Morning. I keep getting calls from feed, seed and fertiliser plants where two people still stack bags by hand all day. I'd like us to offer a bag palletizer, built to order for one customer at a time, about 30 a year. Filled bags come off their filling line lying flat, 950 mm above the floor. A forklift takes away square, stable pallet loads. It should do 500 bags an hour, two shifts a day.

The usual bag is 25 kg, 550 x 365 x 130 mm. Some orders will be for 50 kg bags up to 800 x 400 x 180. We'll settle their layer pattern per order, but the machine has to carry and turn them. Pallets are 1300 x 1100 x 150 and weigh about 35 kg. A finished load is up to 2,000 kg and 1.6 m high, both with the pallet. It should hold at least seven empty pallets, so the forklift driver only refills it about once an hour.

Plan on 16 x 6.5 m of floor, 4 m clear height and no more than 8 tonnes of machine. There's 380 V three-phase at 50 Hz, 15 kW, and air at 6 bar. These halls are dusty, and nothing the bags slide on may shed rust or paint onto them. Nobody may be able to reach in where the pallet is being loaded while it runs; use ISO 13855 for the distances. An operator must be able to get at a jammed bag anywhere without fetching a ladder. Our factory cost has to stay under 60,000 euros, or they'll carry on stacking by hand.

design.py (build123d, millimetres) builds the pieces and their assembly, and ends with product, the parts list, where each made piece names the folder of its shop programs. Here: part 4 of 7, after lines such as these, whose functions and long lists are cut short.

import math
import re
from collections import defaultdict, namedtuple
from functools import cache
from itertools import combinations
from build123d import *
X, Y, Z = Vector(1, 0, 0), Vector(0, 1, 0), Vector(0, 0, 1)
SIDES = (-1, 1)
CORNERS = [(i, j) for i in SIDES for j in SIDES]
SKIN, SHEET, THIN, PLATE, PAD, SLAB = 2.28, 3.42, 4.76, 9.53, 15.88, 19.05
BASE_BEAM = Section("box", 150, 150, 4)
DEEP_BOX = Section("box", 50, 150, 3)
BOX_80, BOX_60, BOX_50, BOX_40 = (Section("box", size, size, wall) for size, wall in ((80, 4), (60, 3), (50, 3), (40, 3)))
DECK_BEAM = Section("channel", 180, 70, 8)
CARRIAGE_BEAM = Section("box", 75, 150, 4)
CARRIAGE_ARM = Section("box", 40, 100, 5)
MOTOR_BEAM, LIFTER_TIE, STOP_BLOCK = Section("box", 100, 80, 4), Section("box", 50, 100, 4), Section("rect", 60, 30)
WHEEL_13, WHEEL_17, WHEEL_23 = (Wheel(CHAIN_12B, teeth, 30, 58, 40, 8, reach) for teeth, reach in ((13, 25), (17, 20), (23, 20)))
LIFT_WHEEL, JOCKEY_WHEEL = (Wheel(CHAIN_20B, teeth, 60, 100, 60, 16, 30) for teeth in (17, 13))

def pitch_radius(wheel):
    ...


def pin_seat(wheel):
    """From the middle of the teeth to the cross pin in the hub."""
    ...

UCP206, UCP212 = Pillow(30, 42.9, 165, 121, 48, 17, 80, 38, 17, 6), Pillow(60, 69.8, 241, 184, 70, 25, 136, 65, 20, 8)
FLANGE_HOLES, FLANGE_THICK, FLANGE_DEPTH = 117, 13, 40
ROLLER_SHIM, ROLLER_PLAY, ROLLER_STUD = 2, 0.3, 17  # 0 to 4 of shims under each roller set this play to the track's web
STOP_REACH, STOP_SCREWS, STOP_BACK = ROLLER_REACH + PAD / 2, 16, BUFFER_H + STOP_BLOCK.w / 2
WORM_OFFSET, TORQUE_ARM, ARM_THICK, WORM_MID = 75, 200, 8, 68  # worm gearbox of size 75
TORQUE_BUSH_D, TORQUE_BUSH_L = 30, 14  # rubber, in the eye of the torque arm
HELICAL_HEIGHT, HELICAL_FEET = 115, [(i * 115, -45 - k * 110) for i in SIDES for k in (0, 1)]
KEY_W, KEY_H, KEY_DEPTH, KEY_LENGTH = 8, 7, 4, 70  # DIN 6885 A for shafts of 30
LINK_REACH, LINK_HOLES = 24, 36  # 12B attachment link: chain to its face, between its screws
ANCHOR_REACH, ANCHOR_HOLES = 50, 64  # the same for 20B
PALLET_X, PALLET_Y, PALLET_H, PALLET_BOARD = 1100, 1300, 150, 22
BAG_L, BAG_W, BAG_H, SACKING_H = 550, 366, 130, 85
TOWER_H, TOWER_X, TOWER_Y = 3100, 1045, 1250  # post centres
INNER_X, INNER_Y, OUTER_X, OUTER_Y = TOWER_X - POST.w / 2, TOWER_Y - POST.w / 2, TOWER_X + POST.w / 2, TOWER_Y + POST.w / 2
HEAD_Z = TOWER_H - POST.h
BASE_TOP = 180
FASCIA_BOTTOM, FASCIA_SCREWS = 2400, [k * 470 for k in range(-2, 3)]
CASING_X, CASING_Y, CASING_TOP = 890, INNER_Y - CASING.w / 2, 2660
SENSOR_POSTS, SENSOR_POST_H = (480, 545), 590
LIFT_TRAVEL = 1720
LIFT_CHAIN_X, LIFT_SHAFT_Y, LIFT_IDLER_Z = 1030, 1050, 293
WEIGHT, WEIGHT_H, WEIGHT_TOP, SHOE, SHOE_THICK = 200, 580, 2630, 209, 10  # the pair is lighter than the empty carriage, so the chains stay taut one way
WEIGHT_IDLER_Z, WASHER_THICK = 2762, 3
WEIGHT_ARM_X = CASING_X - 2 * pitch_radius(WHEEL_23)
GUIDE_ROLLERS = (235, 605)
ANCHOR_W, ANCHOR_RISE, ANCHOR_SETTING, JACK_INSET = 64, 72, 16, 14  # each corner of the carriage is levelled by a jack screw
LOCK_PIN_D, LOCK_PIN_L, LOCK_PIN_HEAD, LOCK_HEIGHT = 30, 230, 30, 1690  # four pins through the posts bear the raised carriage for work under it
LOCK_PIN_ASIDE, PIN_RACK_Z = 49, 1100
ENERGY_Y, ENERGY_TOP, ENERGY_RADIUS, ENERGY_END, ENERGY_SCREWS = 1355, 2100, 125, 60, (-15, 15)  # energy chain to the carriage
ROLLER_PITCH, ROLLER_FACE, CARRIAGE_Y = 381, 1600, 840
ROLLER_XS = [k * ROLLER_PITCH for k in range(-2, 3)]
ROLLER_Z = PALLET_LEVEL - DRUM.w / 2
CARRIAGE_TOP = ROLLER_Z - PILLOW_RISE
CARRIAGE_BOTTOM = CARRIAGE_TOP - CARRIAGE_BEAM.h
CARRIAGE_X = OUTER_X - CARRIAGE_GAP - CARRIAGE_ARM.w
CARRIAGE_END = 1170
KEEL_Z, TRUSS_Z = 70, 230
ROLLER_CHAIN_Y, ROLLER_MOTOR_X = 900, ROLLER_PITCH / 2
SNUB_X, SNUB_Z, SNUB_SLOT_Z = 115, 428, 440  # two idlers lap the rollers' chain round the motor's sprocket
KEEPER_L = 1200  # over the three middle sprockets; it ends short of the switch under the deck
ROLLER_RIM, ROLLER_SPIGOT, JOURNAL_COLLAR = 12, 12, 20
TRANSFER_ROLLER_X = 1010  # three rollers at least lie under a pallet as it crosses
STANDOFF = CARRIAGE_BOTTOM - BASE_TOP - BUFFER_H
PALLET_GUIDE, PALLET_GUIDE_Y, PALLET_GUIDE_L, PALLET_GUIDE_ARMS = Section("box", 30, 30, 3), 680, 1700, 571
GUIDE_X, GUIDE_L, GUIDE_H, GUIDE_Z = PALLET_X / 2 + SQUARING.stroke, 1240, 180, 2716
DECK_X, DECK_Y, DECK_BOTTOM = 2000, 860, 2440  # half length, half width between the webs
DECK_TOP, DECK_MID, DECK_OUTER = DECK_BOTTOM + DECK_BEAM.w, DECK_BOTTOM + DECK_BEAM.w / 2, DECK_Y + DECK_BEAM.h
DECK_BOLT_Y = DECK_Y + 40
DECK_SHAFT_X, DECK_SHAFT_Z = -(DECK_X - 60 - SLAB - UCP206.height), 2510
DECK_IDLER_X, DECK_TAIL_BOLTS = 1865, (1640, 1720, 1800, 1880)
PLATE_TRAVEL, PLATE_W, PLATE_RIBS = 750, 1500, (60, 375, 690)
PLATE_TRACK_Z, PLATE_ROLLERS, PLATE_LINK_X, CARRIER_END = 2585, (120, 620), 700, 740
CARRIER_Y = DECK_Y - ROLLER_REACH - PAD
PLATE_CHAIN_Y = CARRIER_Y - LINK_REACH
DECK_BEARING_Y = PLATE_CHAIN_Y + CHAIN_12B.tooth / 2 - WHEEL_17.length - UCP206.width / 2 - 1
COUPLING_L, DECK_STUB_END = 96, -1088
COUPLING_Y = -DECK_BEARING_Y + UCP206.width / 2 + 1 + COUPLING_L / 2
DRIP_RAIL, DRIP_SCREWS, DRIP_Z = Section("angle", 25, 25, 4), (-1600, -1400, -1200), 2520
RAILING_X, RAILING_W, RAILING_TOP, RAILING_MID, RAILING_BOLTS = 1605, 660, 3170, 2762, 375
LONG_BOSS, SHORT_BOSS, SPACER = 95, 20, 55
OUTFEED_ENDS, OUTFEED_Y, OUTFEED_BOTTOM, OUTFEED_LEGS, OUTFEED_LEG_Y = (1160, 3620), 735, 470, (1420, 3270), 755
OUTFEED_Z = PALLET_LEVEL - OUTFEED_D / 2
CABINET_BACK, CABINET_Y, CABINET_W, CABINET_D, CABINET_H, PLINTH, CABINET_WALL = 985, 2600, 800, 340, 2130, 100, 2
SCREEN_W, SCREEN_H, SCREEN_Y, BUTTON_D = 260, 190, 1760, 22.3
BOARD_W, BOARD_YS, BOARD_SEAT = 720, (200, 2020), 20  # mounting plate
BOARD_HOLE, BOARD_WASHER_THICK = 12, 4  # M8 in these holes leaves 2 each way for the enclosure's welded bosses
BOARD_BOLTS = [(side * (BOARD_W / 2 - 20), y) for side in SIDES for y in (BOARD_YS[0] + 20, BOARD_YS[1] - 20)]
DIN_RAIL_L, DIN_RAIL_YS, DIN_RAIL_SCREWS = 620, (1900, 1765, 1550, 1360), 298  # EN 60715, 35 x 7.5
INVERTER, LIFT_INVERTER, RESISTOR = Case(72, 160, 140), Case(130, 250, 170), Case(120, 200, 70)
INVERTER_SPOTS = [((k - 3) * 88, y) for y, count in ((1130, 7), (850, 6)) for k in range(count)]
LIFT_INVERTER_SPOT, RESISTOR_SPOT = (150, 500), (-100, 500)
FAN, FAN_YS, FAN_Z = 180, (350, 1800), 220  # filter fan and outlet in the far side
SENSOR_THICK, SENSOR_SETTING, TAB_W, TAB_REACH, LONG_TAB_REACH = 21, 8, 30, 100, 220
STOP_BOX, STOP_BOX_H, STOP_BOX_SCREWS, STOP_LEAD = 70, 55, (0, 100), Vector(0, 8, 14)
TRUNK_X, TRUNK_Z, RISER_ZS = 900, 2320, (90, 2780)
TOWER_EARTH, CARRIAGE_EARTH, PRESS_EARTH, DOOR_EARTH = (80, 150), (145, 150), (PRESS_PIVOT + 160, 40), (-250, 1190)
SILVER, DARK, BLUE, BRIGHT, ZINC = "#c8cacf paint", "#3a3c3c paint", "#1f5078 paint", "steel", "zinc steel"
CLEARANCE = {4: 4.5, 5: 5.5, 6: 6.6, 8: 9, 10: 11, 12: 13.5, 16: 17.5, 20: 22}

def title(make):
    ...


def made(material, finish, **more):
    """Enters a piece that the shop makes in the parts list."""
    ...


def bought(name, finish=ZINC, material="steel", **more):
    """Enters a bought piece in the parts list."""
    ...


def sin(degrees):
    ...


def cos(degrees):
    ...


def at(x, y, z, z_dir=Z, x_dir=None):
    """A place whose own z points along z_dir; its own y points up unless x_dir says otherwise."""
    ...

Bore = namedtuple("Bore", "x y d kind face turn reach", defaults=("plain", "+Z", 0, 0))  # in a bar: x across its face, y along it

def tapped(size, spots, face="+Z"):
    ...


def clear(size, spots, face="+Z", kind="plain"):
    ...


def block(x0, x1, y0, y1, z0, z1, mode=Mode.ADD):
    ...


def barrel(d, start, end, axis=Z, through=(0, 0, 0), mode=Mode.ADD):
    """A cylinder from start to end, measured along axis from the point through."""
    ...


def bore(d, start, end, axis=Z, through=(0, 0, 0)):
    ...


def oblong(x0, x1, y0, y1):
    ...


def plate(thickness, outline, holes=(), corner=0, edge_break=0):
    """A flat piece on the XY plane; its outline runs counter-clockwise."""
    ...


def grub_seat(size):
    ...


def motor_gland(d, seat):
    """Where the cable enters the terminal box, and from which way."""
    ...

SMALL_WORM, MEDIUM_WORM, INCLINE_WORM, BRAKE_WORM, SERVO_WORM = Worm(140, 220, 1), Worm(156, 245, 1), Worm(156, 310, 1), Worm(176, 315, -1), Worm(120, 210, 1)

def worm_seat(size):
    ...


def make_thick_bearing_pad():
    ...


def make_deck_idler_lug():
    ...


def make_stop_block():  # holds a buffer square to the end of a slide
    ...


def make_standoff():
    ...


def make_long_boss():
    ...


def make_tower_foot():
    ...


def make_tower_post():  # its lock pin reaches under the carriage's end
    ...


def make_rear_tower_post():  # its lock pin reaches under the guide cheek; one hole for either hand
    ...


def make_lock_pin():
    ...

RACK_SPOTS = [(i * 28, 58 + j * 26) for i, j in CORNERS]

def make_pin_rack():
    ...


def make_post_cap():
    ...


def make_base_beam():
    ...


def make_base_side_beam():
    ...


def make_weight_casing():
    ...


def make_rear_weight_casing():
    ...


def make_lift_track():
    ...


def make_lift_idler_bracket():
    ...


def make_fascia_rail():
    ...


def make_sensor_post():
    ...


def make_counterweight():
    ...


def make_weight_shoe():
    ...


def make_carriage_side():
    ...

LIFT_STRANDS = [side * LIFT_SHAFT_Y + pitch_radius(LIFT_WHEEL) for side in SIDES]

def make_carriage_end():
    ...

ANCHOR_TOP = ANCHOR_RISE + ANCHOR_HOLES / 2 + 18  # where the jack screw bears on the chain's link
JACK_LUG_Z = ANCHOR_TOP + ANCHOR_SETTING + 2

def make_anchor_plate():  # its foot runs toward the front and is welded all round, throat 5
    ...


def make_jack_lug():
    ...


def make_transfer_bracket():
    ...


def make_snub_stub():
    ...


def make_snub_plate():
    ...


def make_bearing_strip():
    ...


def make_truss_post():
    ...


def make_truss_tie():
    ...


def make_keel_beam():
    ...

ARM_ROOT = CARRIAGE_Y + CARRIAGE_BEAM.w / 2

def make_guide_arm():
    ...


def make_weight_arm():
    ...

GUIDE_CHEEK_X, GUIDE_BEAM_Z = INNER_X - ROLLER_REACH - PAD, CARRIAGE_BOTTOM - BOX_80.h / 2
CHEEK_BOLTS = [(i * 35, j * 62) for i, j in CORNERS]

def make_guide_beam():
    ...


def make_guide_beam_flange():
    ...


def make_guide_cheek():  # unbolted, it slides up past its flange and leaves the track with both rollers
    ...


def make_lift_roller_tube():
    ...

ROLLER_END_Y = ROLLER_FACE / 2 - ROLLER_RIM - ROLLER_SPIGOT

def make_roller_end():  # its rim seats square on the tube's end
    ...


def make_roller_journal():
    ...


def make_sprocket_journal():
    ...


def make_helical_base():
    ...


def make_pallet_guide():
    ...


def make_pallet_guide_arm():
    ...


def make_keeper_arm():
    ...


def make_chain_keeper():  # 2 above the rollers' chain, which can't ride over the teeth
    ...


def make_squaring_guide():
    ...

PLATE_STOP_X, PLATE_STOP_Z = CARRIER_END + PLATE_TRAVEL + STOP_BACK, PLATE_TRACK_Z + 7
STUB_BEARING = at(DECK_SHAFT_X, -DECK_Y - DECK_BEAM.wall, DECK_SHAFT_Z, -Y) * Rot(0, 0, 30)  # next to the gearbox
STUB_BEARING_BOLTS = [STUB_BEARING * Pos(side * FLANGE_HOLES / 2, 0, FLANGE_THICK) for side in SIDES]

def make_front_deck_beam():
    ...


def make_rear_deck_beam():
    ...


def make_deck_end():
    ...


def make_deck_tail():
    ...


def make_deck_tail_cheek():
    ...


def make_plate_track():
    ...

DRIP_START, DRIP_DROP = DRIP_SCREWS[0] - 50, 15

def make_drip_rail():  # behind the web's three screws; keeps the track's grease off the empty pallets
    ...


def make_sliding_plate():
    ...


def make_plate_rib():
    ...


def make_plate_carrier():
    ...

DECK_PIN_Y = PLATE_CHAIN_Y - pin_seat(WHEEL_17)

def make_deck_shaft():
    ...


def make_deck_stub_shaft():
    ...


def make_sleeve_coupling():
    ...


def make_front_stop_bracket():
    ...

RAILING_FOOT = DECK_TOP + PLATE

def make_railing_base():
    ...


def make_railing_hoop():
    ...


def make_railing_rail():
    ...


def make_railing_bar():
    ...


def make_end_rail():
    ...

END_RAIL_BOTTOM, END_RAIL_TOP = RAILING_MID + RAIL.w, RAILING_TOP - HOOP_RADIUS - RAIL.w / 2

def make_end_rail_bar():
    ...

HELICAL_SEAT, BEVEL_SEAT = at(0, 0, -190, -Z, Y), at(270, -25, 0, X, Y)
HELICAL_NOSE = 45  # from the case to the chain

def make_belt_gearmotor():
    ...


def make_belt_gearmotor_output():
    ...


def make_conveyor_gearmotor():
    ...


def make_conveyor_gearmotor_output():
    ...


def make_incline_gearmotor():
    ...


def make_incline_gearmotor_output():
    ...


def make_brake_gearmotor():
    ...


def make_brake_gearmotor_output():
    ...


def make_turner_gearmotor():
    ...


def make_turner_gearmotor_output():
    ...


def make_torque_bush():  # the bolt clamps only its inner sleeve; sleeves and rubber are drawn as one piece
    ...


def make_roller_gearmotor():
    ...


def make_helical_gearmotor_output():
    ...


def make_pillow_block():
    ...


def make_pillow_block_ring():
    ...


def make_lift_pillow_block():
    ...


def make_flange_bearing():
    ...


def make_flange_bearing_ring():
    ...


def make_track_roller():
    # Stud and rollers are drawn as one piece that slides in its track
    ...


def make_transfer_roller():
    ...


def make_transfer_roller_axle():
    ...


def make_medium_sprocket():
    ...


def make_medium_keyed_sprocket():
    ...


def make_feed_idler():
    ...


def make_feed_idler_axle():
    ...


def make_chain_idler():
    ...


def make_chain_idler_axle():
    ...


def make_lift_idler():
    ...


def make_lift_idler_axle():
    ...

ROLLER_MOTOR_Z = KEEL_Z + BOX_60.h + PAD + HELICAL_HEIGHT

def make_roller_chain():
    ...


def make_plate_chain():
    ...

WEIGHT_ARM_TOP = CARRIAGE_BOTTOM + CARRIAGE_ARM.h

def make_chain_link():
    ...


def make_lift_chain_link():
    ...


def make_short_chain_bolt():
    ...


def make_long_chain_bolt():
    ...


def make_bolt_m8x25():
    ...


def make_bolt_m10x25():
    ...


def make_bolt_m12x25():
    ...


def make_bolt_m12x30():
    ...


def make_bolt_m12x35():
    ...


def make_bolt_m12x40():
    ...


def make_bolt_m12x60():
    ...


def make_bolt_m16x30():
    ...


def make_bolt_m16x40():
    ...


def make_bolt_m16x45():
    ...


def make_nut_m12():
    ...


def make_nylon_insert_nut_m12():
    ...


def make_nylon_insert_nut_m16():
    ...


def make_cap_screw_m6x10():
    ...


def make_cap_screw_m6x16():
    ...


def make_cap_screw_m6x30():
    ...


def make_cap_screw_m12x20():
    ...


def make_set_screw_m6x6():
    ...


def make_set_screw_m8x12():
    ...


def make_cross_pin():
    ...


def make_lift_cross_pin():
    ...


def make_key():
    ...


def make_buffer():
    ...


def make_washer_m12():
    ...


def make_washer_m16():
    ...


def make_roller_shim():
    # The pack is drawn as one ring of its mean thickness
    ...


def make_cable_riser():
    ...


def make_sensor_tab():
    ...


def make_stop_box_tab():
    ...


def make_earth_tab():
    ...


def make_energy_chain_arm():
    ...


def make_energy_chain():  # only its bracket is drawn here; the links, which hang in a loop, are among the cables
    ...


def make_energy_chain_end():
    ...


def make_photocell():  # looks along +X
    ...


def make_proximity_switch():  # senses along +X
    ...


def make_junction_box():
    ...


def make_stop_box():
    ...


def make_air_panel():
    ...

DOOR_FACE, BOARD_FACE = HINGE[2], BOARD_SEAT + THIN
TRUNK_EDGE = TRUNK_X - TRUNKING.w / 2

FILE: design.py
def panel_body(w, h, deep):
    """What a panel device has behind its bezel: a body through the cut-out, with two catches behind the sheet."""
    block(0.1 - w / 2, w / 2 - 0.1, 0.1 - h / 2, h / 2 - 0.1, -deep, 0)
    block(-w / 2 - 0.5, w / 2 + 0.5, -10, 10, -CABINET_WALL - 3, -CABINET_WALL)


@bought("touch screen 10 inch, 24 V 0.6 A", "black plastic", "ABS", grams=1200)
def make_touch_screen():
    with BuildPart() as piece:
        with BuildSketch():
            RectangleRounded(SCREEN_W, SCREEN_H, 8)
        extrude(amount=7)
        block(20 - SCREEN_W / 2, SCREEN_W / 2 - 20, 25 - SCREEN_H / 2, SCREEN_H / 2 - 20, 5, 7, Mode.SUBTRACT)
        panel_body(SCREEN_W - 20, SCREEN_H - 20, 30)
    return piece.part


def louvre(deep):  # its filter mat is left out
    with BuildPart() as piece:
        block(-FAN / 2 - 12, FAN / 2 + 12, -FAN / 2 - 12, FAN / 2 + 12, 0, 6)
        panel_body(FAN, FAN, deep)
        with GridLocations(0, 18, 1, 9):
            Box(FAN - 20, 11, 2 * deep, mode=Mode.SUBTRACT)
    return piece.part


@bought("snap-in filter fan 180, 24 V 20 W", "grey plastic", "ABS", grams=700)
def make_filter_fan():
    return louvre(32)


@bought("snap-in outlet filter 180", "grey plastic", "ABS", grams=300)
def make_outlet_filter():
    return louvre(15)


def button(head_d, head_h):
    with BuildPart() as piece:
        barrel(head_d, head_h - 10, head_h)
        fillet(piece.edges().sort_by(Axis.Z)[-1], head_d / 6)
        barrel(30, 0, 8)
        barrel(BUTTON_D - 0.2, -45, head_h - 10)
        block(-BUTTON_D / 2 - 0.4, BUTTON_D / 2 + 0.4, -2, 2, -CABINET_WALL - 3, -CABINET_WALL)
    return piece.part


@bought("push button 22 mm, 24 V 2 A", "black plastic", "PA6", grams=30)
def make_push_button():
    return button(23, 14)


@bought("emergency stop button 22 mm, two break contacts, 24 V 2 A", "#c0281e plastic", "PA6", grams=55)
def make_stop_button():
    return button(40, 32)


@bought("door-coupling rotary handle for a main isolator, padlockable, locks the door while on", "dark grey plastic", "PA6", grams=120)
def make_isolator_handle():
    with BuildPart() as piece:
        add(button(50, 18))
        block(-32, 32, -32, 32, 0, 8)
        block(-7, 7, -30, 30, 8, 34)
        bore(16, -45, -30)
    return piece.part


def case_screws(case, x=0, y=0):
    return [(x, y + side * (case.h / 2 + 10)) for side in SIDES]


BOARD_CASES = [(INVERTER, *spot) for spot in INVERTER_SPOTS] + [(LIFT_INVERTER, *LIFT_INVERTER_SPOT), (RESISTOR, *RESISTOR_SPOT)]
DIN_RAIL_SPOTS = [(side * DIN_RAIL_SCREWS, y) for side in SIDES for y in DIN_RAIL_YS]
EARTH_STUD, LUG_THICK, LUG_REACH = (-300, 1990), 2, 24


@made("galvanised steel DX51D", ZINC)
def make_mounting_plate():
    screws = [spot for row in BOARD_CASES for spot in case_screws(*row)] + DIN_RAIL_SPOTS
    holes = [Bore(x, y, BOARD_HOLE) for x, y in BOARD_BOLTS] + clear(6, [EARTH_STUD]) + tapped(4, screws)
    return plate(THIN, oblong(-BOARD_W / 2, BOARD_W / 2, *BOARD_YS), holes, 6)


@bought("earth ring lug M6, 10 mm2, with serrated lock washer", "copper", "copper")
def make_earth_lug():
    with BuildPart() as piece:
        barrel(13, 0, LUG_THICK)
        block(0, 12, -3, 3, 0, LUG_THICK)
        block(12, LUG_REACH, -3, 3, 0, 6)
        bore(6.4, 0, LUG_THICK)
    return piece.part


@bought("top-hat rail EN 60715 35 x 7.5")
def make_top_hat_rail():
    half = DIN_RAIL_L / 2
    with BuildPart() as piece:
        block(-half, half, -13.5, 13.5, 0, 7.5)
        block(-half, half, -17.5, 17.5, 6.5, 7.5)
        block(-half, half, -12.5, 12.5, 1, 7.5, Mode.SUBTRACT)
        for side in SIDES:
            bore(CLEARANCE[4], 0, 1, Z, (side * DIN_RAIL_SCREWS, 0, 0))
    return piece.part


def rail_device(w, h, deep, poles):
    """A device that snaps on the top-hat rail, with a row of terminal screws above and below its front."""
    with BuildPart() as piece:
        block(-w / 2, w / 2, -h / 2, h / 2, 2, deep - 15)
        block(-w / 2, w / 2, -h / 4, h / 4, 2, deep)
        block(-w / 2, w / 2, -17, 17, 0, 7.5, Mode.SUBTRACT)
        block(-w / 2, w / 2, -17.55, 17.55, 6.45, 7.5, Mode.SUBTRACT)
        with Locations((0, 0, deep - 15)), GridLocations(w / poles, 0.75 * h, poles, 2):
            Hole(2.5, 6)
    return piece.part


@bought("main isolator with circuit breaker, earth terminal and door shaft, 3 poles, 400 V 50 A, rail mounted", "grey plastic", "PA6", grams=800)
def make_main_isolator():
    with BuildPart() as piece:
        add(rail_device(75, 100, 85, 3))
        block(-3, 3, -3, 3, 85, DOOR_FACE - BOARD_FACE - 35)
    return piece.part


@bought("circuit breaker, 3 poles, 400 V 25 A, rail mounted", "white plastic", "PA6", grams=350)
def make_circuit_breaker():
    return rail_device(54, 85, 75, 3)


@bought("contactor, 3 poles, 400 V 50 A, coil 24 V, rail mounted", "grey plastic", "PA6", grams=850)
def make_contactor():
    return rail_device(55, 115, 120, 3)


@bought("contactor, 4 poles, 400 V 9 A, coil 24 V, rail mounted", "grey plastic", "PA6", grams=300)
def make_brake_contactor():
    return rail_device(45, 80, 90, 4)


@bought("power supply 400 V to 24 V 10 A, fused, rail mounted", "aluminium", "aluminium", grams=1000)
def make_power_supply():
    return rail_device(63, 125, 115, 4)


@bought("configurable safety relay with muting, 20 inputs, 4 safe outputs, 24 V 0.2 A, rail mounted", "#e5c100 plastic", "PA6", grams=260)
def make_safety_relay():
    return rail_device(45, 100, 115, 6)


@bought("programmable controller, 48 inputs, 16 outputs, fieldbus, 24 V 1 A, rail mounted", "dark grey plastic", "ABS", grams=1500)
def make_controller():
    return rail_device(280, 100, 80, 24)


@bought("terminal strip, 56 two-tier terminals (112 poles) 800 V 41 A with earth terminals, rail mounted", "grey plastic", "PA6", grams=1900)
def make_terminal_strip():
    return rail_device(560, 64, 60, 56)


@bought("terminal strip, 70 three-tier sensor terminals (210 poles) 250 V 20 A, rail mounted", "grey plastic", "PA6", grams=1300)
def make_signal_terminal_strip():
    return rail_device(560, 80, 60, 70)


def drive_case(case, keypad=True):
    with BuildPart() as piece:
        block(-case.w / 2, case.w / 2, -case.h / 2, case.h / 2, 0, case.deep)
        fillet(piece.edges().group_by(Axis.Z)[-1], 4)
        with Locations((0, 0, 20)), GridLocations(8, 0, case.w // 8 - 1, 1):
            Box(5, case.h, 28, mode=Mode.SUBTRACT)
        block(-case.w / 2, case.w / 2, -case.h / 2 - 20, case.h / 2 + 20, 0, 4)
        if keypad:
            block(-25, 25, 10, 65, case.deep, case.deep + 4)
        for x, y in case_screws(case):
            bore(CLEARANCE[4], 0, 4, Z, (x, y, 0))
    return piece.part


@bought("frequency inverter 400 V 1.5 kW 4.2 A, with heat sink, fan, brake output and encoder input", "dark grey plastic", "ABS", grams=1300)
def make_inverter():
    return drive_case(INVERTER)


@bought("servo amplifier 400 V 1 kW 3.5 A, with heat sink, fan, brake output and encoder input", "black plastic", "ABS", grams=1500)
def make_servo_amplifier():
    return drive_case(INVERTER)


@bought("frequency inverter 400 V 7.5 kW 17 A, with heat sink, fan, brake chopper, brake output and encoder input", "dark grey plastic", "ABS", grams=4000)
def make_lift_inverter():
    return drive_case(LIFT_INVERTER)


@bought("braking resistor 75 ohm 1000 W with thermal cut-out", "aluminium", "aluminium", grams=3000)
def make_braking_resistor():
    return drive_case(RESISTOR, keypad=False)


# ---------------------------------------------------------------- the work

@bought("wooden pallet 1300 x 1100 x 150", "walnut", "pine", prop=True)
def make_pallet():
    with BuildPart() as piece:
        with Locations((0, 0, PALLET_H / 2)), GridLocations(PALLET_X / 2 - 30, 0, 3, 1):
            Box(60, PALLET_Y, PALLET_H - 2 * PALLET_BOARD)
        for z, boards in ((PALLET_BOARD / 2, 5), (PALLET_H - PALLET_BOARD / 2, 9)):
            with Locations((0, 0, z)), GridLocations(0, (PALLET_Y - 120) / (boards - 1), 1, boards):
                Box(PALLET_X, 120, PALLET_BOARD)
    return piece.part


@bought("empty woven sacks, laid on the pallet as a slip sheet", "#cfc3c0 plastic", "fabric", prop=True)
def make_sacking():
    edge = PALLET_X / 2
    with BuildPart() as piece:
        for y, height, droop in ((-650, 14, 12), (-300, 62, 135), (100, SACKING_H - 8, 75), (400, SACKING_H - 8, 15), (650, 30, 8)):
            with BuildSketch(Plane.XZ.offset(-y)):
                with BuildLine():
                    hem = (-edge - 40, -droop)
                    Spline(hem, (-edge - 10, 0.3 * height + 10), (-edge + 150, 0.8 * height + 6), (0, height + 4), (edge - 200, 0.6 * height + 4), (edge - 20, 6))
                    Polyline((edge - 20, 6), (edge - 20, 0), (-edge - 6, 0), (-edge - 25, -droop), hem)
                make_face()
        loft()
    return piece.part


def filled_bag():
    with BuildPart() as piece:
        with BuildSketch():
            RectangleRounded(BAG_L, BAG_W, 62)
        extrude(amount=BAG_H)
        fillet(piece.edges().filter_by(Plane.XY), 55)
    return piece.part


@bought("filled woven bag, 25 kg", "#e4dcd4 plastic", "PP", grams=25000, prop=True)
def make_bag():
    return filled_bag()


@bought("layer of seven filled woven bags, 25 kg each", "#e4dcd4 plastic", "PP", grams=175000, prop=True)
def make_bag_layer():  # its rear edge is on y = 0
    # Seven loose bags, drawn as one piece
    bag, length, width = filled_bag(), BAG_L - 2, BAG_W - 2
    with BuildPart() as piece:
        with Locations(*[Pos(k * width, -BAG_L / 2, 0) * Rot(0, 0, 90) for k in (-1, 0, 1)],
                       *[Pos(side * length / 2, -length - row * width, 0) for side in SIDES for row in (0.5, 1.5)]):
            add(bag)
    return piece.part


# ---------------------------------------------------------------- how the pieces go together

PLACES = defaultdict(list)
BODIES = {"frame": []}
JOINS, JOINTS, COUPLES, LOOPS, DRIVES, CABLES, WELDMENTS, ANCHORED = ([] for _ in range(8))
GLANDS, PORTS = {}, {}  # where each motor and sensor takes its cable, and each cylinder its two hoses: body and place
CONTACTS = {}  # where a cable goes on to, inside the box of a stop button
LIFT_OUT = 300


def half_turn(side):
    """The right-hand copy as it is, the left-hand one turned about Z."""
    return Rot(0, 0, 0 if side > 0 else 180)


def numbers(vector):
    return [round(v, 4) + 0.0 for v in vector]


def outward(place):
    return Plane(place).z_dir


class Unit:
    """Pieces that are put together aside, in the order in which they are entered."""

    def __init__(self, name, base=Location(), body="frame"):
        self.name, self.base, self.body, self.steps, self.welded = name, base, body, [], []
        WELDMENTS.append(self.welded)

    def aside(self, name, body=None):
        return Unit(name, self.base, body or self.body)

    def point(self, point):
        return numbers((self.base * Pos(*point)).position)

    def way(self, way):
        return numbers((self.base * Pos(*way)).position - self.base.position)

    def copy(self, make, place, body=None):
        PLACES[title(make)].append(self.base * place)
        name = f"{title(make)}-{len(PLACES[title(make)])}"
        BODIES.setdefault(body or self.body, []).append(name)
        return name

    def step(self, names, way=Z, travel=LIFT_OUT):
        move = {"path": [self.way(leg) for leg in way]} if isinstance(way, list) else {"from": self.way(way), "travel": travel}
        self.steps.append({"put": list(names), **move})
        return names

    def put(self, make, *places, way=Z, travel=LIFT_OUT, body=None):
        return self.step([self.copy(make, place, body) for place in places], way, travel)

    def weld(self, make, *places, way=Z, travel=LIFT_OUT):
        names = self.put(make, *places, way=way, travel=travel)
        self.welded += names
        return names

    def screw(self, make, *places, travel=150, body=None, then=()):
        """Fasteners, each of which comes in along its own axis; then holds the rest of a narrow way."""
        ways = defaultdict(list)
        for place in places:
            ways[tuple(numbers(outward(place)))].append(place)
        return [name for way, same in ways.items() for name in self.put(make, *same, way=[Vector(way) * travel, *then] if then else Vector(way), travel=travel, body=body)]

    def fit(self, unit, way=Z, travel=LIFT_OUT):
        self.steps.append({"group": unit.name, "steps": unit.steps})
        self.step(["@" + unit.name], way, travel)

    def wrap(self, make, place, body=None):
        name = self.copy(make, place, body)
        self.steps.append({"put": [name], "in_place": "threaded"})
        return name

    def chain(self, make, start, end, axis):
        return self.wrap(make, at(*start, axis, (Vector(end) - Vector(start)).normalized()))

    def joint(self, name, kind, point, axis, on=None, **more):
        JOINTS.append({"name": name, "type": kind, "on": on or self.body, "moves": name, "at": self.point(point), "axis": self.way(axis), **more})

    def pinned(self, hub, shaft_name, place, make=make_cross_pin):
        """A spring pin through hub and shaft, along the y of place."""
        pin, = self.screw(make, place * at(0, 0, 0, Y), travel=100)
        JOINS.extend([[pin, hub, "press"], [pin, shaft_name, "press"]])

    def sprocket(self, make, wheel, place, shaft_name, way, travel=LIFT_OUT):
        name, = self.put(make, place, way=way, travel=travel)
        self.pinned(name, shaft_name, place * Pos(0, 0, pin_seat(wheel)), make_lift_cross_pin if wheel is LIFT_WHEEL else make_cross_pin)
        return name

    def keyed_sprocket(self, make, wheel, place, key_height, body, way):
        name, = self.put(make, place, way=way, body=body)
        self.put(make_set_screw_m8x12, place * at(0, wheel.bore / 2 + key_height + 12, pin_seat(wheel), Y), way=Plane(place).y_dir, travel=40, body=body)
        return name

    def bearing(self, housing, ring, place, bodies, way, travel=LIFT_OUT, depth=0):
        """An insert bearing; a set screw locks its ring on the shaft."""
        size, grub = (UCP212, make_set_screw_m8x12) if housing is make_lift_pillow_block else (UCP206, make_set_screw_m6x6)
        middle = place * Pos(0, 0, depth) * Rot(0, 0, 180 if Plane(place).y_dir.Z < -0.5 else 0)
        self.step([self.copy(housing, place, bodies[0]), self.copy(ring, middle, bodies[1])], way, travel)
        self.screw(grub, middle * grub_seat(size), travel=60, body=bodies[1])

    def bolt_down(self, seats, size=UCP206):
        """Washers and bolts in the slotted feet of pillow blocks."""
        washer, bolt = (make_washer_m16, make_bolt_m16x45) if size is UCP212 else (make_washer_m12, make_bolt_m12x35)
        feet = [seat * at(side * size.holes / 2, size.foot - size.height, 0, Y, Z) for seat in seats for side in SIDES]
        self.screw(washer, *feet, **({"travel": 10, "then": [X * -50, Z * 400]} if size is UCP212 else {}))
        self.screw(bolt, *[foot * Pos(0, 0, WASHER_THICK) for foot in feet])

    def track_rollers(self, seats):
        """Combined rollers on shims, which are picked to suit the measured span of the welded tracks."""
        self.screw(make_roller_shim, *seats)
        self.screw(make_track_roller, *[seat * Pos(0, 0, ROLLER_SHIM) for seat in seats])

    def end_stop(self, name, seat, wall, way=Z):
        """A block screwed to a wall from behind; its buffer faces along the x of seat."""
        stop = self.aside(name)
        stop.put(make_stop_block, seat)
        stop.screw(make_buffer, seat * at(STOP_BLOCK.w / 2, 0, STOP_REACH, X))
        self.fit(stop, way)
        self.screw(make_cap_screw_m12x20, *[seat * at(side * STOP_SCREWS, 0, -wall, -Z) for side in SIDES], travel=130)

    def earth(self, name, place):
        """A lug under a screw of its own, on a face kept free of paint."""
        self.screw(make_earth_lug, place, travel=40)
        self.screw(make_cap_screw_m6x10, place * Pos(0, 0, LUG_THICK), travel=40)
        GLANDS[name] = self.body, self.base * place * at(LUG_REACH, 0, 3, X)

    def bond(self, name, place):
        """An earth lug on a tab that is welded to the frame."""
        self.weld(make_earth_tab, place, way=outward(place), travel=40)
        self.earth(name + " earth", place * Pos(0, 0, PLATE))

    def plug(self, make, tubes, *ends, x=0):
        """Presses plugs into tubes, at these places along them."""
        for tube in tubes:
            piece, number = tube.rsplit("-", 1)
            place = self.base.inverse() * PLACES[piece][int(number) - 1]
            JOINS.extend([name, tube, "press"] for name in self.screw(make, *[place * at(x, 0, z, Z if z else -Z) for z in ends], travel=60))

    def device(self, name, make, place, screws=(0,)):
        """A case on screws along the x of place; its cable leaves toward -x."""
        case, = self.screw(make, place, travel=80)
        self.screw(make_cap_screw_m6x30, *[place * Pos(x, 0, SENSOR_THICK) for x in screws], travel=80)
        GLANDS[name] = self.body, self.base * place * at(-20, 0, SENSOR_THICK / 2, -X)
        return case

    def sensor(self, name, make, point, normal, look, tail, screws=(0,), seat=make_sensor_tab):
        """Tabs welded on by their tails or their edges, and a sensor screwed to them."""
        self.weld(seat, *[at(*(Vector(point) + look * x - normal * PLATE), normal, tail) for x in screws], way=normal, travel=80)
        self.device(name, make, at(*point, normal, look), screws)

    def stop_station(self, name, point, normal):
        """An emergency stop button in its box, upright on a post."""
        self.weld(make_stop_box_tab, at(*point, normal, Z), way=normal, travel=80)
        place, middle = at(*point, normal, Z) * Pos(0, 0, PLATE), STOP_BOX_SCREWS[1] / 2
        box = self.device(name, make_stop_box, place, STOP_BOX_SCREWS)
        JOINS.append([*self.screw(make_stop_button, place * Pos(middle, 0, STOP_BOX_H), travel=80), box, "snap"])
        GLANDS[name] = self.body, self.base * place * at(*(STOP_LEAD - X * 20), -X)
        CONTACTS[name] = (self.base * place * Pos(STOP_LEAD + X * (middle - 8))).position

    def energy_chain_end(self, name, make, place):
        """An arm and a bracket whose cable way runs upright through place."""
        seat = place * Pos(0, 0, -SENSOR_THICK / 2)
        self.weld(make_energy_chain_arm, seat * Pos(0, 0, -PLATE), way=Y)
        self.device(name, make, seat, ENERGY_SCREWS)
        GLANDS[name] = self.body, Pos(place.position + Z * ENERGY_END / 2)

    def idler(self, name, wheel_make, axle_make, wheel, place, axis, way, bracket=PAD, travel=LIFT_OUT):
        disc, _ = self.step([self.copy(wheel_make, place, name), self.copy(axle_make, place)], way, travel)
        self.screw(make_washer_m16, place * Pos(0, 0, wheel.reach + bracket), travel=50)
        self.screw(make_bolt_m16x40 if bracket == PAD else make_bolt_m16x30, place * Pos(0, 0, wheel.reach + bracket + WASHER_THICK), travel=50)
        self.joint(name, "hinge", place.position, axis)
        return disc

    def worm_drive(self, joint, kind, place, bodies, key_at=WORM_MID, travel=LIFT_OUT):
        """A key, a shaft-mounted gearmotor pushed over it, and the bush that lets its torque arm float."""
        case, output, size = kind
        self.put(make_key, place * at(0, 15 - KEY_DEPTH, key_at, Y, Z), way=Plane(place).y_dir, travel=30, body=bodies[1])
        GLANDS[joint] = bodies[0], self.base * place * motor_gland(size.d, worm_seat(size))
        parts = self.step([self.copy(case, place, bodies[0]), self.copy(output, place, bodies[1])], outward(place), travel)
        JOINS.append([*self.screw(make_torque_bush, place * Pos(0, TORQUE_ARM, 0), body=bodies[0]), parts[0], "press"])
        return parts

    def helical_drive(self, name, case, make, wheel, place, way, torque, speed, in_slots=False):
        """A foot-mounted gearmotor with its sprocket; gives the sprocket."""
        motor = self.aside(name + " gearmotor")
        parts = motor.step([motor.copy(case, place), motor.copy(make_helical_gearmotor_output, place, name)])
        pinion = motor.keyed_sprocket(make, wheel, place * at(0, 0, HELICAL_NOSE, -Z, -X), 3, name, outward(place))
        self.fit(motor, way, 600)
        feet = [place * at(x, 17 - HELICAL_HEIGHT, z, Y) for x, z in HELICAL_FEET]
        if in_slots:
            under = [foot * at(0, 0, -17 - PAD, -Z) for foot in feet]
            self.screw(make_bolt_m12x60, *feet, travel=60, then=[Z * 200, X * 500])
            self.screw(make_washer_m12, *under, travel=60)
            self.screw(make_nylon_insert_nut_m12, *[seat * Pos(0, 0, WASHER_THICK) for seat in under], travel=60)
        else:
            self.screw(make_bolt_m12x30, *feet, travel=60, then=[Z * 115, Y * -180, Z * 600])
        self.joint(name, "hinge", place.position, Y)
        GLANDS[name] = self.body, self.base * place * motor_gland(MEDIUM_WORM.d, HELICAL_SEAT)
        drive(name, parts, torque, 200, speed, brake=True)
        return pinion


BELT_MOTOR = make_belt_gearmotor, make_belt_gearmotor_output, SMALL_WORM
CONVEYOR_MOTOR = make_conveyor_gearmotor, make_conveyor_gearmotor_output, MEDIUM_WORM
INCLINE_MOTOR = make_incline_gearmotor, make_incline_gearmotor_output, INCLINE_WORM
BRAKE_MOTOR = make_brake_gearmotor, make_brake_gearmotor_output, BRAKE_WORM
TURNER_MOTOR = make_turner_gearmotor, make_turner_gearmotor_output, SERVO_WORM
TORQUE_BOLT = Pos(0, TORQUE_ARM, TORQUE_BUSH_L)


def drive(joint, parts, rated, peak, speed, brake=False):
    DRIVES.append({"joint": joint, "by": list(parts), "rated": rated, "peak": peak, "speed": speed, "brake": brake})


def belted(follows, leads, wheels, belt, **more):
    COUPLES.append({"follows": follows, "drive": leads, "between": list(wheels), "belt": belt, **more})


def towed(shaft_joint, slide, wheel, sense):
    COUPLES.append({"follows": shaft_joint, "drive": slide, "ratio": sense * math.degrees(1 / pitch_radius(wheel))})


def pillow_pad(place, thickness=PAD):
    return place * at(0, -UCP206.height - thickness, 0, Y, X)


ENERGY_X = TRUNK_EDGE - PLATE - SENSOR_THICK / 2


def tower():
    unit = Unit("tower")
    ANCHORED.extend(unit.weld(make_tower_foot, *[Pos(i * TOWER_X, j * TOWER_Y, 0) for i, j in CORNERS]))
    for j, make in zip(SIDES, (make_tower_post, make_rear_tower_post)):
        unit.weld(make, *[Pos(i * TOWER_X, j * TOWER_Y, SLAB) * half_turn(-i) for i in SIDES])
    middle = BASE_TOP - BASE_BEAM.h / 2
    for side in SIDES:
        unit.weld(make_base_beam, at(-INNER_X, side * TOWER_Y, middle, X), way=Y * side)
        unit.weld(make_base_side_beam, at(side * TOWER_X, -INNER_Y, middle, Y), way=X * side)
    unit.weld(make_post_cap, *[Pos(i * TOWER_X, j * TOWER_Y, HEAD_Z - SLAB) for i, j in CORNERS])
    unit.weld(make_lift_track, *[at(side * INNER_X, TOWER_Y, BASE_TOP, Z, Y * side) for side in SIDES], way=Y)
    unit.weld(make_lift_idler_bracket, *[at(i * (LIFT_CHAIN_X + LIFT_WHEEL.reach), j * LIFT_SHAFT_Y, BASE_TOP, X * i) for i, j in CORNERS])
    unit.weld(make_standoff, *[Pos(i * LIFT_CHAIN_X, j * CARRIAGE_Y, BASE_TOP) for i, j in CORNERS])
    unit.weld(make_fascia_rail, at(-INNER_X, 10 - OUTER_Y, FASCIA_BOTTOM, X), way=-Y)
    unit.weld(make_sensor_post, *[Pos(x, -INNER_Y - 40, BASE_TOP) for x in SENSOR_POSTS])
    unit.weld(make_weight_casing, Pos(-CASING_X, -CASING_Y, BASE_TOP), way=X)
    unit.weld(make_rear_weight_casing, Pos(CASING_X, CASING_Y, BASE_TOP), way=-X)
    unit.weld(make_cable_riser, Pos(TRUNK_X, OUTER_Y, RISER_ZS[0]), way=Y)
    unit.weld(make_air_panel, AIR_PANEL * Pos(0, 0, -PLATE), way=Y)
    for name, rise in (("lift down", 0), ("lift up", LIFT_TRAVEL)):
        unit.sensor(name, make_proximity_switch, (-OUTER_X - TAB_W / 2, INNER_Y - 35, CARRIAGE_TOP - 45 + rise), Z, X, Y)
    for name, x in zip(("pallet slow", "pallet in place"), SENSOR_POSTS):
        unit.sensor(name, make_photocell, (x, TAB_REACH - INNER_Y - 65, BASE_TOP + SENSOR_POST_H + PLATE), Z, Y, -Y)
    unit.sensor("stack top", make_photocell, (INNER_X - TAB_REACH, -INNER_Y - 25, FASCIA_BOTTOM + 15), Z, Vector(-sin(35), cos(35), 0), X)
    unit.sensor("tower box", make_junction_box, (OUTER_X + 50, OUTER_Y + PLATE, BASE_TOP), Y, -X, -X)
    unit.energy_chain_end("riser end", make_energy_chain, at(ENERGY_X, ENERGY_Y, ENERGY_TOP, -X))
    shelf = Pos(-TOWER_X, OUTER_Y, PIN_RACK_Z)
    rack, = unit.weld(make_pin_rack, shelf, way=Y)
    JOINS.extend([pin, rack, "rests"] for pin in unit.put(make_lock_pin, *[shelf * at(x, y, PLATE + LOCK_PIN_HEAD, -Z) for x, y in RACK_SPOTS]))
    add_valves(unit)
    unit.earth("tower earth", AIR_PANEL * at(*TOWER_EARTH, 0, Z, -Y))
    unit.screw(make_buffer, *[Pos(i * LIFT_CHAIN_X, j * CARRIAGE_Y, BASE_TOP + STANDOFF) for i, j in CORNERS])
    idlers = {(i, j): unit.idler(corner_name(i, j), make_lift_idler, make_lift_idler_axle, LIFT_WHEEL, at(i * LIFT_CHAIN_X, j * LIFT_SHAFT_Y, LIFT_IDLER_Z, X * i), X, Z)
              for i, j in CORNERS}
    return unit, idlers


LEFT_RIGHT, FRONT_REAR = {-1: "left", 1: "right"}, {-1: "front", 1: "rear"}


def corner_name(i, j):
    return f"{FRONT_REAR[j]} {LEFT_RIGHT[i]} lift idler"


def lift_roller(owner, name, x):
    """Gives the welded roller and the journal for its sprocket."""
    unit = owner.aside(name + " drum", name)
    unit.weld(make_lift_roller_tube, at(x, ROLLER_RIM - ROLLER_FACE / 2, ROLLER_Z, Y))
    for side, make in zip(SIDES, (make_roller_journal, make_sprocket_journal)):
        end, seat = unit.aside(f"{name} {FRONT_REAR[side]} end"), at(x, side * ROLLER_END_Y, ROLLER_Z, Y * side)
        end.welded = unit.welded
        end.weld(make_roller_end, seat)
        end.weld(make, seat * Pos(0, 0, -JOURNAL_COLLAR), way=Y * -side)
        unit.fit(end, Y * side)
    return unit, unit.welded[-1]


def add_anchors(unit, side):
    """The carriage hangs on its chains' links by jack screws; once it is level, two bolts clamp each link."""
    seats = [at(side * (LIFT_CHAIN_X + ANCHOR_REACH), y, CARRIAGE_TOP, X * side) for y in LIFT_STRANDS]
    jacks = [seat * at(0, 0, -JACK_INSET, Y, Z) for seat in seats]
    bolts = [seat * Pos(0, ANCHOR_RISE + i * ANCHOR_HOLES / 2, PAD) for seat in seats for i in SIDES]
    unit.weld(make_anchor_plate, *[seat if side > 0 else seat * at(0, 0, PAD, -Z, -X) for seat in seats])
    unit.weld(make_jack_lug, *[jack * Pos(0, 0, JACK_LUG_Z) for jack in jacks])
    unit.put(make_lift_chain_link, *[seat * at(0, ANCHOR_RISE, -ANCHOR_REACH, Z, Y) for seat in seats], way=[X * (-60 * side), Z * LIFT_OUT])
    unit.screw(make_washer_m12, *bolts)
    unit.screw(make_bolt_m12x40, *[bolt * Pos(0, 0, WASHER_THICK) for bolt in bolts])
    unit.screw(make_nut_m12, *[jack * Pos(0, 0, JACK_LUG_Z + PAD) for jack in jacks])
    unit.screw(make_bolt_m12x60, *[jack * Pos(0, 0, ANCHOR_TOP + 60) for jack in jacks])

def carriage():
    unit = Unit("carriage", body="lift")
    unit.weld(make_carriage_side, *[at(-CARRIAGE_X, side * CARRIAGE_Y, CARRIAGE_TOP - CARRIAGE_BEAM.h / 2, X) for side in SIDES])
    end_z, arm_z = CARRIAGE_TOP - CARRIAGE_ARM.h / 2, CARRIAGE_BOTTOM + CARRIAGE_ARM.h / 2
    unit.weld(make_carriage_end, *[at(side * (CARRIAGE_X + CARRIAGE_ARM.w / 2), -CARRIAGE_END, end_z, Y) for side in SIDES])
    unit.weld(make_truss_post, *[Pos(x, side * CARRIAGE_Y, KEEL_Z) for x in ROLLER_XS for side in SIDES], way=-Z)
    unit.weld(make_keel_beam, *[at(x, BOX_60.w / 2 - CARRIAGE_Y, KEEL_Z + BOX_60.h / 2, Y) for x in ROLLER_XS], way=-Z)
    unit.weld(make_truss_tie, at(ROLLER_XS[0] - BOX_60.w / 2, -CARRIAGE_Y - (BOX_60.w + BOX_50.w) / 2, TRUSS_Z, X), way=-Y)
    unit.weld(make_guide_arm, *[at(side * WEIGHT_ARM_X, ARM_ROOT, arm_z, Y) for side in SIDES], way=Y)
    unit.weld(make_weight_arm, at(-WEIGHT_ARM_X, -ARM_ROOT, arm_z, -Y), way=-Y)
    unit.weld(make_guide_beam, at(PLATE - GUIDE_CHEEK_X, TOWER_Y, GUIDE_BEAM_Z, X), way=Y)
    cheeks = [at(side * GUIDE_CHEEK_X, TOWER_Y, GUIDE_BEAM_Z, X * side) for side in SIDES]
    unit.weld(make_guide_beam_flange, *[cheek * Pos(0, 0, -PLATE) for cheek in cheeks], way=Y)
    unit.weld(make_transfer_bracket, *[at(i * CARRIAGE_X, j * OUTFEED_Y + (j - i) * PLATE / 2, CARRIAGE_TOP, Y * i) for i, j in CORNERS])
    unit.weld(make_snub_stub, at(ROLLER_MOTOR_X, ARM_ROOT, SNUB_SLOT_Z, Y), way=Y)
    unit.weld(make_snub_plate, at(ROLLER_MOTOR_X, ROLLER_CHAIN_Y + WHEEL_13.reach, SNUB_SLOT_Z, Y))
    motor_y = ROLLER_CHAIN_Y - HELICAL_NOSE
    motor_base = at(ROLLER_MOTOR_X, motor_y, KEEL_Z + BOX_60.h, Z, -X)
    unit.weld(make_helical_base, motor_base, way=-Y)
    unit.weld(make_bearing_strip, *[Pos(0, side * CARRIAGE_Y, CARRIAGE_TOP) for side in SIDES])
    unit.weld(make_standoff, *[Pos(i * PALLET_GUIDE_ARMS, j * CARRIAGE_Y, CARRIAGE_TOP + PAD) for i, j in CORNERS])
    unit.energy_chain_end("carriage end", make_energy_chain_end, at(ENERGY_X - 2 * ENERGY_RADIUS, ENERGY_Y, GUIDE_BEAM_Z, X))
    for side in SIDES:
        add_anchors(unit, side)
    unit.screw(make_guide_cheek, *cheeks)
    unit.screw(make_bolt_m12x25, *[cheek * at(x, y, -PLATE, -Z) for cheek in cheeks for x, y in CHEEK_BOLTS], travel=60, then=[Y * LIFT_OUT])
    unit.track_rollers([at(side * (GUIDE_CHEEK_X + PAD), TOWER_Y, z, X * side) for side in SIDES for z in GUIDE_ROLLERS])
    unit.screw(make_long_chain_bolt, *[Pos(side * WEIGHT_ARM_X, side * CASING_Y, WEIGHT_ARM_TOP) for side in SIDES])
    unit.screw(make_nylon_insert_nut_m16, *[at(side * WEIGHT_ARM_X, side * CASING_Y, CARRIAGE_BOTTOM, -Z) for side in SIDES])
    pinion = unit.helical_drive("lift rollers", make_roller_gearmotor, make_medium_keyed_sprocket, WHEEL_17, at(ROLLER_MOTOR_X, motor_y, ROLLER_MOTOR_Z, Y), [Y * -400, Z * 600], 115, 258)
    unit.earth("carriage earth", motor_base * at(*CARRIAGE_EARTH, PAD, Z, Y))
    wheels, snubs = {}, {}
    for side in SIDES:
        name = f"{LEFT_RIGHT[side]} snub idler"
        snubs[name] = unit.idler(name, make_feed_idler, make_feed_idler_axle, WHEEL_13, at(ROLLER_MOTOR_X + side * SNUB_X, ROLLER_CHAIN_Y, SNUB_Z, Y), Y, Z, PLATE)
        name, place = f"{LEFT_RIGHT[side]} transfer roller", at(side * TRANSFER_ROLLER_X, 0, OUTFEED_Z, Y)
        unit.step([unit.copy(make_transfer_roller, place, name), unit.copy(make_transfer_roller_axle, place)])
        unit.joint(name, "hinge", place.position, Y)
    unit.screw(make_bolt_m12x30, *[at(i * TRANSFER_ROLLER_X, j * (OUTFEED_Y + PLATE), OUTFEED_Z, Y * j) for i, j in CORNERS])
    for k, x in enumerate(ROLLER_XS, 1):
        name = f"lift roller {k}"
        roller, driven = lift_roller(unit, name, x)
        seats = {side: at(x, side * CARRIAGE_Y, ROLLER_Z, Y) for side in SIDES}
        for side in SIDES:
            roller.bearing(make_pillow_block, make_pillow_block_ring, seats[side], ("lift", name), Y * side)
        wheels[name] = roller.sprocket(make_medium_sprocket, WHEEL_17, at(x, ROLLER_CHAIN_Y, ROLLER_Z, -Y), driven, Y)
        unit.fit(roller)
        unit.bolt_down(seats.values())
        unit.joint(name, "hinge", (x, 0, ROLLER_Z), Y)
    chain = unit.wrap(make_roller_chain, at(0, ROLLER_CHAIN_Y, 0, -Y))
    for name, wheel in wheels.items():
        belted(name, "lift rollers", (wheel, pinion), chain)
    for name, wheel in snubs.items():
        belted(name, "lift rollers", (wheel, pinion), chain, crossed=True)
    arms_z = CARRIAGE_TOP + PAD + STANDOFF
    for side in SIDES:
        guide = unit.aside(f"{FRONT_REAR[side]} pallet guide")
        guide.weld(make_pallet_guide, at(PALLET_GUIDE_L / 2, side * PALLET_GUIDE_Y, arms_z + 8, Z * -side, -X))
        guide.weld(make_keeper_arm if side > 0 else make_pallet_guide_arm, *[at(i * PALLET_GUIDE_ARMS, side * CARRIAGE_Y, arms_z, Z, Y * -side) for i in SIDES])
        if side > 0:
            guide.weld(make_chain_keeper, at(-KEEPER_L / 2, ROLLER_CHAIN_Y, arms_z - BOX_40.h / 2, X), way=-Z)
        unit.fit(guide)
    unit.screw(make_bolt_m12x30, *[Pos(i * PALLET_GUIDE_ARMS, j * CARRIAGE_Y, arms_z + PLATE) for i, j in CORNERS])
    return unit


def counterweight(side):
    name, x, y = f"{FRONT_REAR[side]} counterweight", side * CASING_X, side * CASING_Y
    unit, bottom = Unit(name, body=name), WEIGHT_TOP - SHOE_THICK - WEIGHT_H
    unit.put(make_counterweight, Pos(x, y, bottom))
    unit.screw(make_weight_shoe, Pos(x, y, WEIGHT_TOP - SHOE_THICK), at(x, y, bottom, -Z))
    anchor, = unit.screw(make_short_chain_bolt, Pos(x, y, WEIGHT_TOP))
    unit.screw(make_washer_m16, at(x, y, bottom - SHOE_THICK, -Z))
    unit.screw(make_bolt_m16x40, at(x, y, bottom - SHOE_THICK - WASHER_THICK, -Z))
    unit.joint(name, "slide", (x, y, WEIGHT_TOP), -Z, on="frame", range=[0, LIFT_TRAVEL])
    COUPLES.append({"follows": name, "drive": "lift", "ratio": 1, "cable": True})
    return unit, anchor


def railing(side):
    unit = Unit(f"{LEFT_RIGHT[side]} railing", half_turn(side))
    end = RAILING_X + RAILING_W / 2
    unit.weld(make_end_rail, at(end, -DECK_BOLT_Y, END_RAIL_BOTTOM, Y))
    unit.weld(make_end_rail_bar, *[Pos(end, k * DECK_BOLT_Y / 3, END_RAIL_BOTTOM) for k in range(-2, 3)])
    unit.weld(make_end_rail, at(end, -DECK_BOLT_Y, END_RAIL_TOP, Y))
    for j in SIDES:
        y = j * DECK_BOLT_Y
        unit.weld(make_railing_hoop, Pos(RAILING_X, y, RAILING_FOOT), way=Y * j)
        unit.weld(make_railing_bar, *[at(RAILING_X + i * RAILING_W / 6, y, RAILING_MID, Z, Y) for i in SIDES], way=-Z, travel=600)
        unit.weld(make_railing_rail, at(end - RAILING_W, y, RAILING_MID, X), way=-Z)
        unit.weld(make_railing_base, Pos(RAILING_X, y, DECK_TOP), way=-Z)
    return unit


def sliding_plate(side, name):
    """The right plate hangs in the lower strands of the chains, the left one in the upper."""
    unit = Unit(name, half_turn(side), name)
    unit.weld(make_plate_rib, *[at(x, -CARRIER_Y, DECK_TOP - SHEET - BOX_40.h / 2, Y) for x in PLATE_RIBS])
    unit.weld(make_plate_carrier, at(0, CARRIER_Y + PAD, DECK_SHAFT_Z, -Y), at(0, -CARRIER_Y, DECK_SHAFT_Z, -Y))
    unit.weld(make_sliding_plate, Pos(0, 0, DECK_TOP - SHEET))
    unit.track_rollers([at(x, j * (CARRIER_Y + PAD), PLATE_TRACK_Z, Y * j) for x in PLATE_ROLLERS for j in SIDES])
    links = [at(PLATE_LINK_X, j * PLATE_CHAIN_Y, DECK_SHAFT_Z - side * pitch_radius(WHEEL_17), Y * j) for j in SIDES]
    unit.put(make_chain_link, *links, way=-Z)
    unit.screw(make_bolt_m8x25, *[link * Pos(i * LINK_HOLES / 2, 0, LINK_REACH + PAD) for link in links for i in SIDES])
    unit.joint(name, "slide", (PLATE_TRAVEL / 2, 0, PLATE_TRACK_Z), X, on="frame", range=[0, PLATE_TRAVEL])
    return unit


def deck():
    unit = Unit("deck")

    def on_shaft(y, way=Y):
        return at(DECK_SHAFT_X, y, DECK_SHAFT_Z, way, Z * way.Y)

    seats = {side: on_shaft(side * DECK_BEARING_Y) for side in SIDES}
    unit.weld(make_deck_end, at(10 + DEEP_BOX.w / 2 - DECK_X, -DECK_Y, DECK_MID - 10, Y))
    for side, make in zip(SIDES, (make_front_deck_beam, make_rear_deck_beam)):
        unit.weld(make, at(-DECK_X, side * DECK_Y, DECK_MID, X, Z * -side), way=Y * side)
    unit.weld(make_plate_track, *[at(5 - CARRIER_END - PLATE_TRAVEL, side * DECK_Y, PLATE_TRACK_Z, X, Z * side) for side in SIDES])
    unit.weld(make_thick_bearing_pad, *[pillow_pad(seat, SLAB) for seat in seats.values()])
    unit.weld(make_long_boss, at(DECK_SHAFT_X + TORQUE_ARM, -DECK_Y - DECK_BEAM.wall, DECK_SHAFT_Z, -Y), way=-Y)
    lift_stops = [at(i * (CARRIAGE_X + CARRIAGE_ARM.w / 2), j * DECK_BOLT_Y, DECK_BOTTOM, -Z) for i, j in CORNERS]
    unit.weld(make_standoff, *lift_stops, way=-Z)
    unit.weld(make_front_stop_bracket, *[at(side * 400 - PLATE / 2, 10 - DECK_OUTER, DECK_TOP, X) for side in SIDES])
    unit.weld(make_squaring_guide, at(0, -PALLET_Y / 2, GUIDE_Z, -Y, Z), way=Y)  # stainless on mild steel, with 309L wire
    for name, x in (("plates shut", PLATE_LINK_X), ("plates open", PLATE_LINK_X + PLATE_TRAVEL)):
        unit.sensor(name, make_proximity_switch, (x, CARRIER_Y + PAD / 2, DECK_BOTTOM - TAB_W / 2), X, Z, Y)
    unit.screw(make_buffer, *[stop * Pos(0, 0, STANDOFF) for stop in lift_stops])
    unit.put(make_drip_rail, at(DRIP_START, -DECK_Y, DRIP_Z - DRIP_DROP, X), way=-Z)
    unit.screw(make_cap_screw_m6x16, *[at(x, -DECK_Y - DECK_BEAM.wall, DRIP_Z, -Y) for x in DRIP_SCREWS])

    cross = unit.aside("deck cross shaft", "deck shaft")
    main, = cross.put(make_deck_shaft, on_shaft(0))
    cross.bearing(make_pillow_block, make_pillow_block_ring, seats[1], ("frame", "deck shaft"), Y)
    wheels = {1: cross.sprocket(make_medium_sprocket, WHEEL_17, on_shaft(PLATE_CHAIN_Y, -Y), main, Y)}
    sleeve, = cross.put(make_sleeve_coupling, on_shaft(COUPLING_Y - COUPLING_L / 2), way=-Y)
    cross.pinned(sleeve, main, on_shaft(COUPLING_Y + COUPLING_L / 4))
    unit.fit(cross)
    stub = unit.copy(make_deck_stub_shaft, on_shaft(0), "deck shaft")
    unit.step([unit.copy(make_pillow_block, seats[-1]), unit.copy(make_pillow_block_ring, seats[-1], "deck shaft")])
    unit.bolt_down(seats.values())
    turning = unit.aside("", "deck shaft")
    turning.steps = unit.steps
    wheels[-1], = turning.put(make_medium_sprocket, on_shaft(-PLATE_CHAIN_Y))
    unit.step([stub], -Y, 500)
    turning.screw(make_set_screw_m6x6, seats[-1] * grub_seat(UCP206))
    unit.bearing(make_flange_bearing, make_flange_bearing_ring, STUB_BEARING, ("frame", "deck shaft"), -Y, depth=FLANGE_DEPTH / 2)
    unit.screw(make_bolt_m10x25, *STUB_BEARING_BOLTS)
    turning.pinned(wheels[-1], stub, on_shaft(-DECK_PIN_Y))
    turning.pinned(sleeve, stub, on_shaft(COUPLING_Y - COUPLING_L / 4))
    motor = on_shaft(-DECK_Y - DECK_BEAM.wall - LONG_BOSS, -Y)
    drive("plates", unit.worm_drive("plates", BRAKE_MOTOR, motor, ("frame", "deck shaft")), 2500, 4500, 500, brake=True)
    unit.screw(make_bolt_m12x30, motor * TORQUE_BOLT)
    unit.joint("deck shaft", "hinge", on_shaft(0).position, Y)

    unit.fit(sliding_plate(-1, "left plate"), X, 3000)
    unit.fit(sliding_plate(1, "plates"), X, 2200)
    towed("deck shaft", "plates", WHEEL_17, -1)
    COUPLES.append({"follows": "left plate", "drive": "plates", "ratio": 1})  # both are drawn by the same two chains
    for i, j in CORNERS:
        unit.end_stop(f"{FRONT_REAR[j]} {LEFT_RIGHT[i]} plate stop", at(i * PLATE_STOP_X, j * DECK_Y, PLATE_STOP_Z, Y * -j, X * -i), DECK_BEAM.wall)

    tail = unit.aside("deck tail")
    tail.weld(make_deck_tail, at(DECK_X - DEEP_BOX.w / 2, PAD - DECK_Y, DECK_MID - 5, Y))
    tail.weld(make_deck_tail_cheek, at(DECK_X, DECK_Y, DECK_SHAFT_Z, -Y), at(DECK_X, PAD - DECK_Y, DECK_SHAFT_Z, -Y))
    tail.weld(make_deck_idler_lug, *[at(DECK_X - DEEP_BOX.w, j * (PLATE_CHAIN_Y - WHEEL_17.reach), DECK_SHAFT_Z, Y * -j, -X) for j in SIDES])
    idlers = {j: tail.idler(f"{FRONT_REAR[j]} deck idler", make_chain_idler, make_chain_idler_axle, WHEEL_17, at(DECK_IDLER_X, j * PLATE_CHAIN_Y, DECK_SHAFT_Z, Y * -j), Y, Z)
              for j in SIDES}
    unit.fit(tail)
    unit.screw(make_bolt_m12x25, *[at(x, j * (DECK_Y + DECK_BEAM.wall), DECK_SHAFT_Z, Y * j) for x in DECK_TAIL_BOLTS for j in SIDES])
    for j in SIDES:
        chain = unit.chain(make_plate_chain, (DECK_SHAFT_X, j * PLATE_CHAIN_Y, DECK_SHAFT_Z), (0, j * PLATE_CHAIN_Y, DECK_SHAFT_Z), Y)
        belted(f"{FRONT_REAR[j]} deck idler", "deck shaft", (idlers[j], wheels[j]), chain)
    for side in SIDES:
        unit.fit(railing(side), travel=400)
    unit.screw(make_bolt_m8x25, *[Pos(side * RAILING_X + i * RAILING_BOLTS, j * DECK_BOLT_Y, RAILING_FOOT) for side in SIDES for i, j in CORNERS])
    return unit
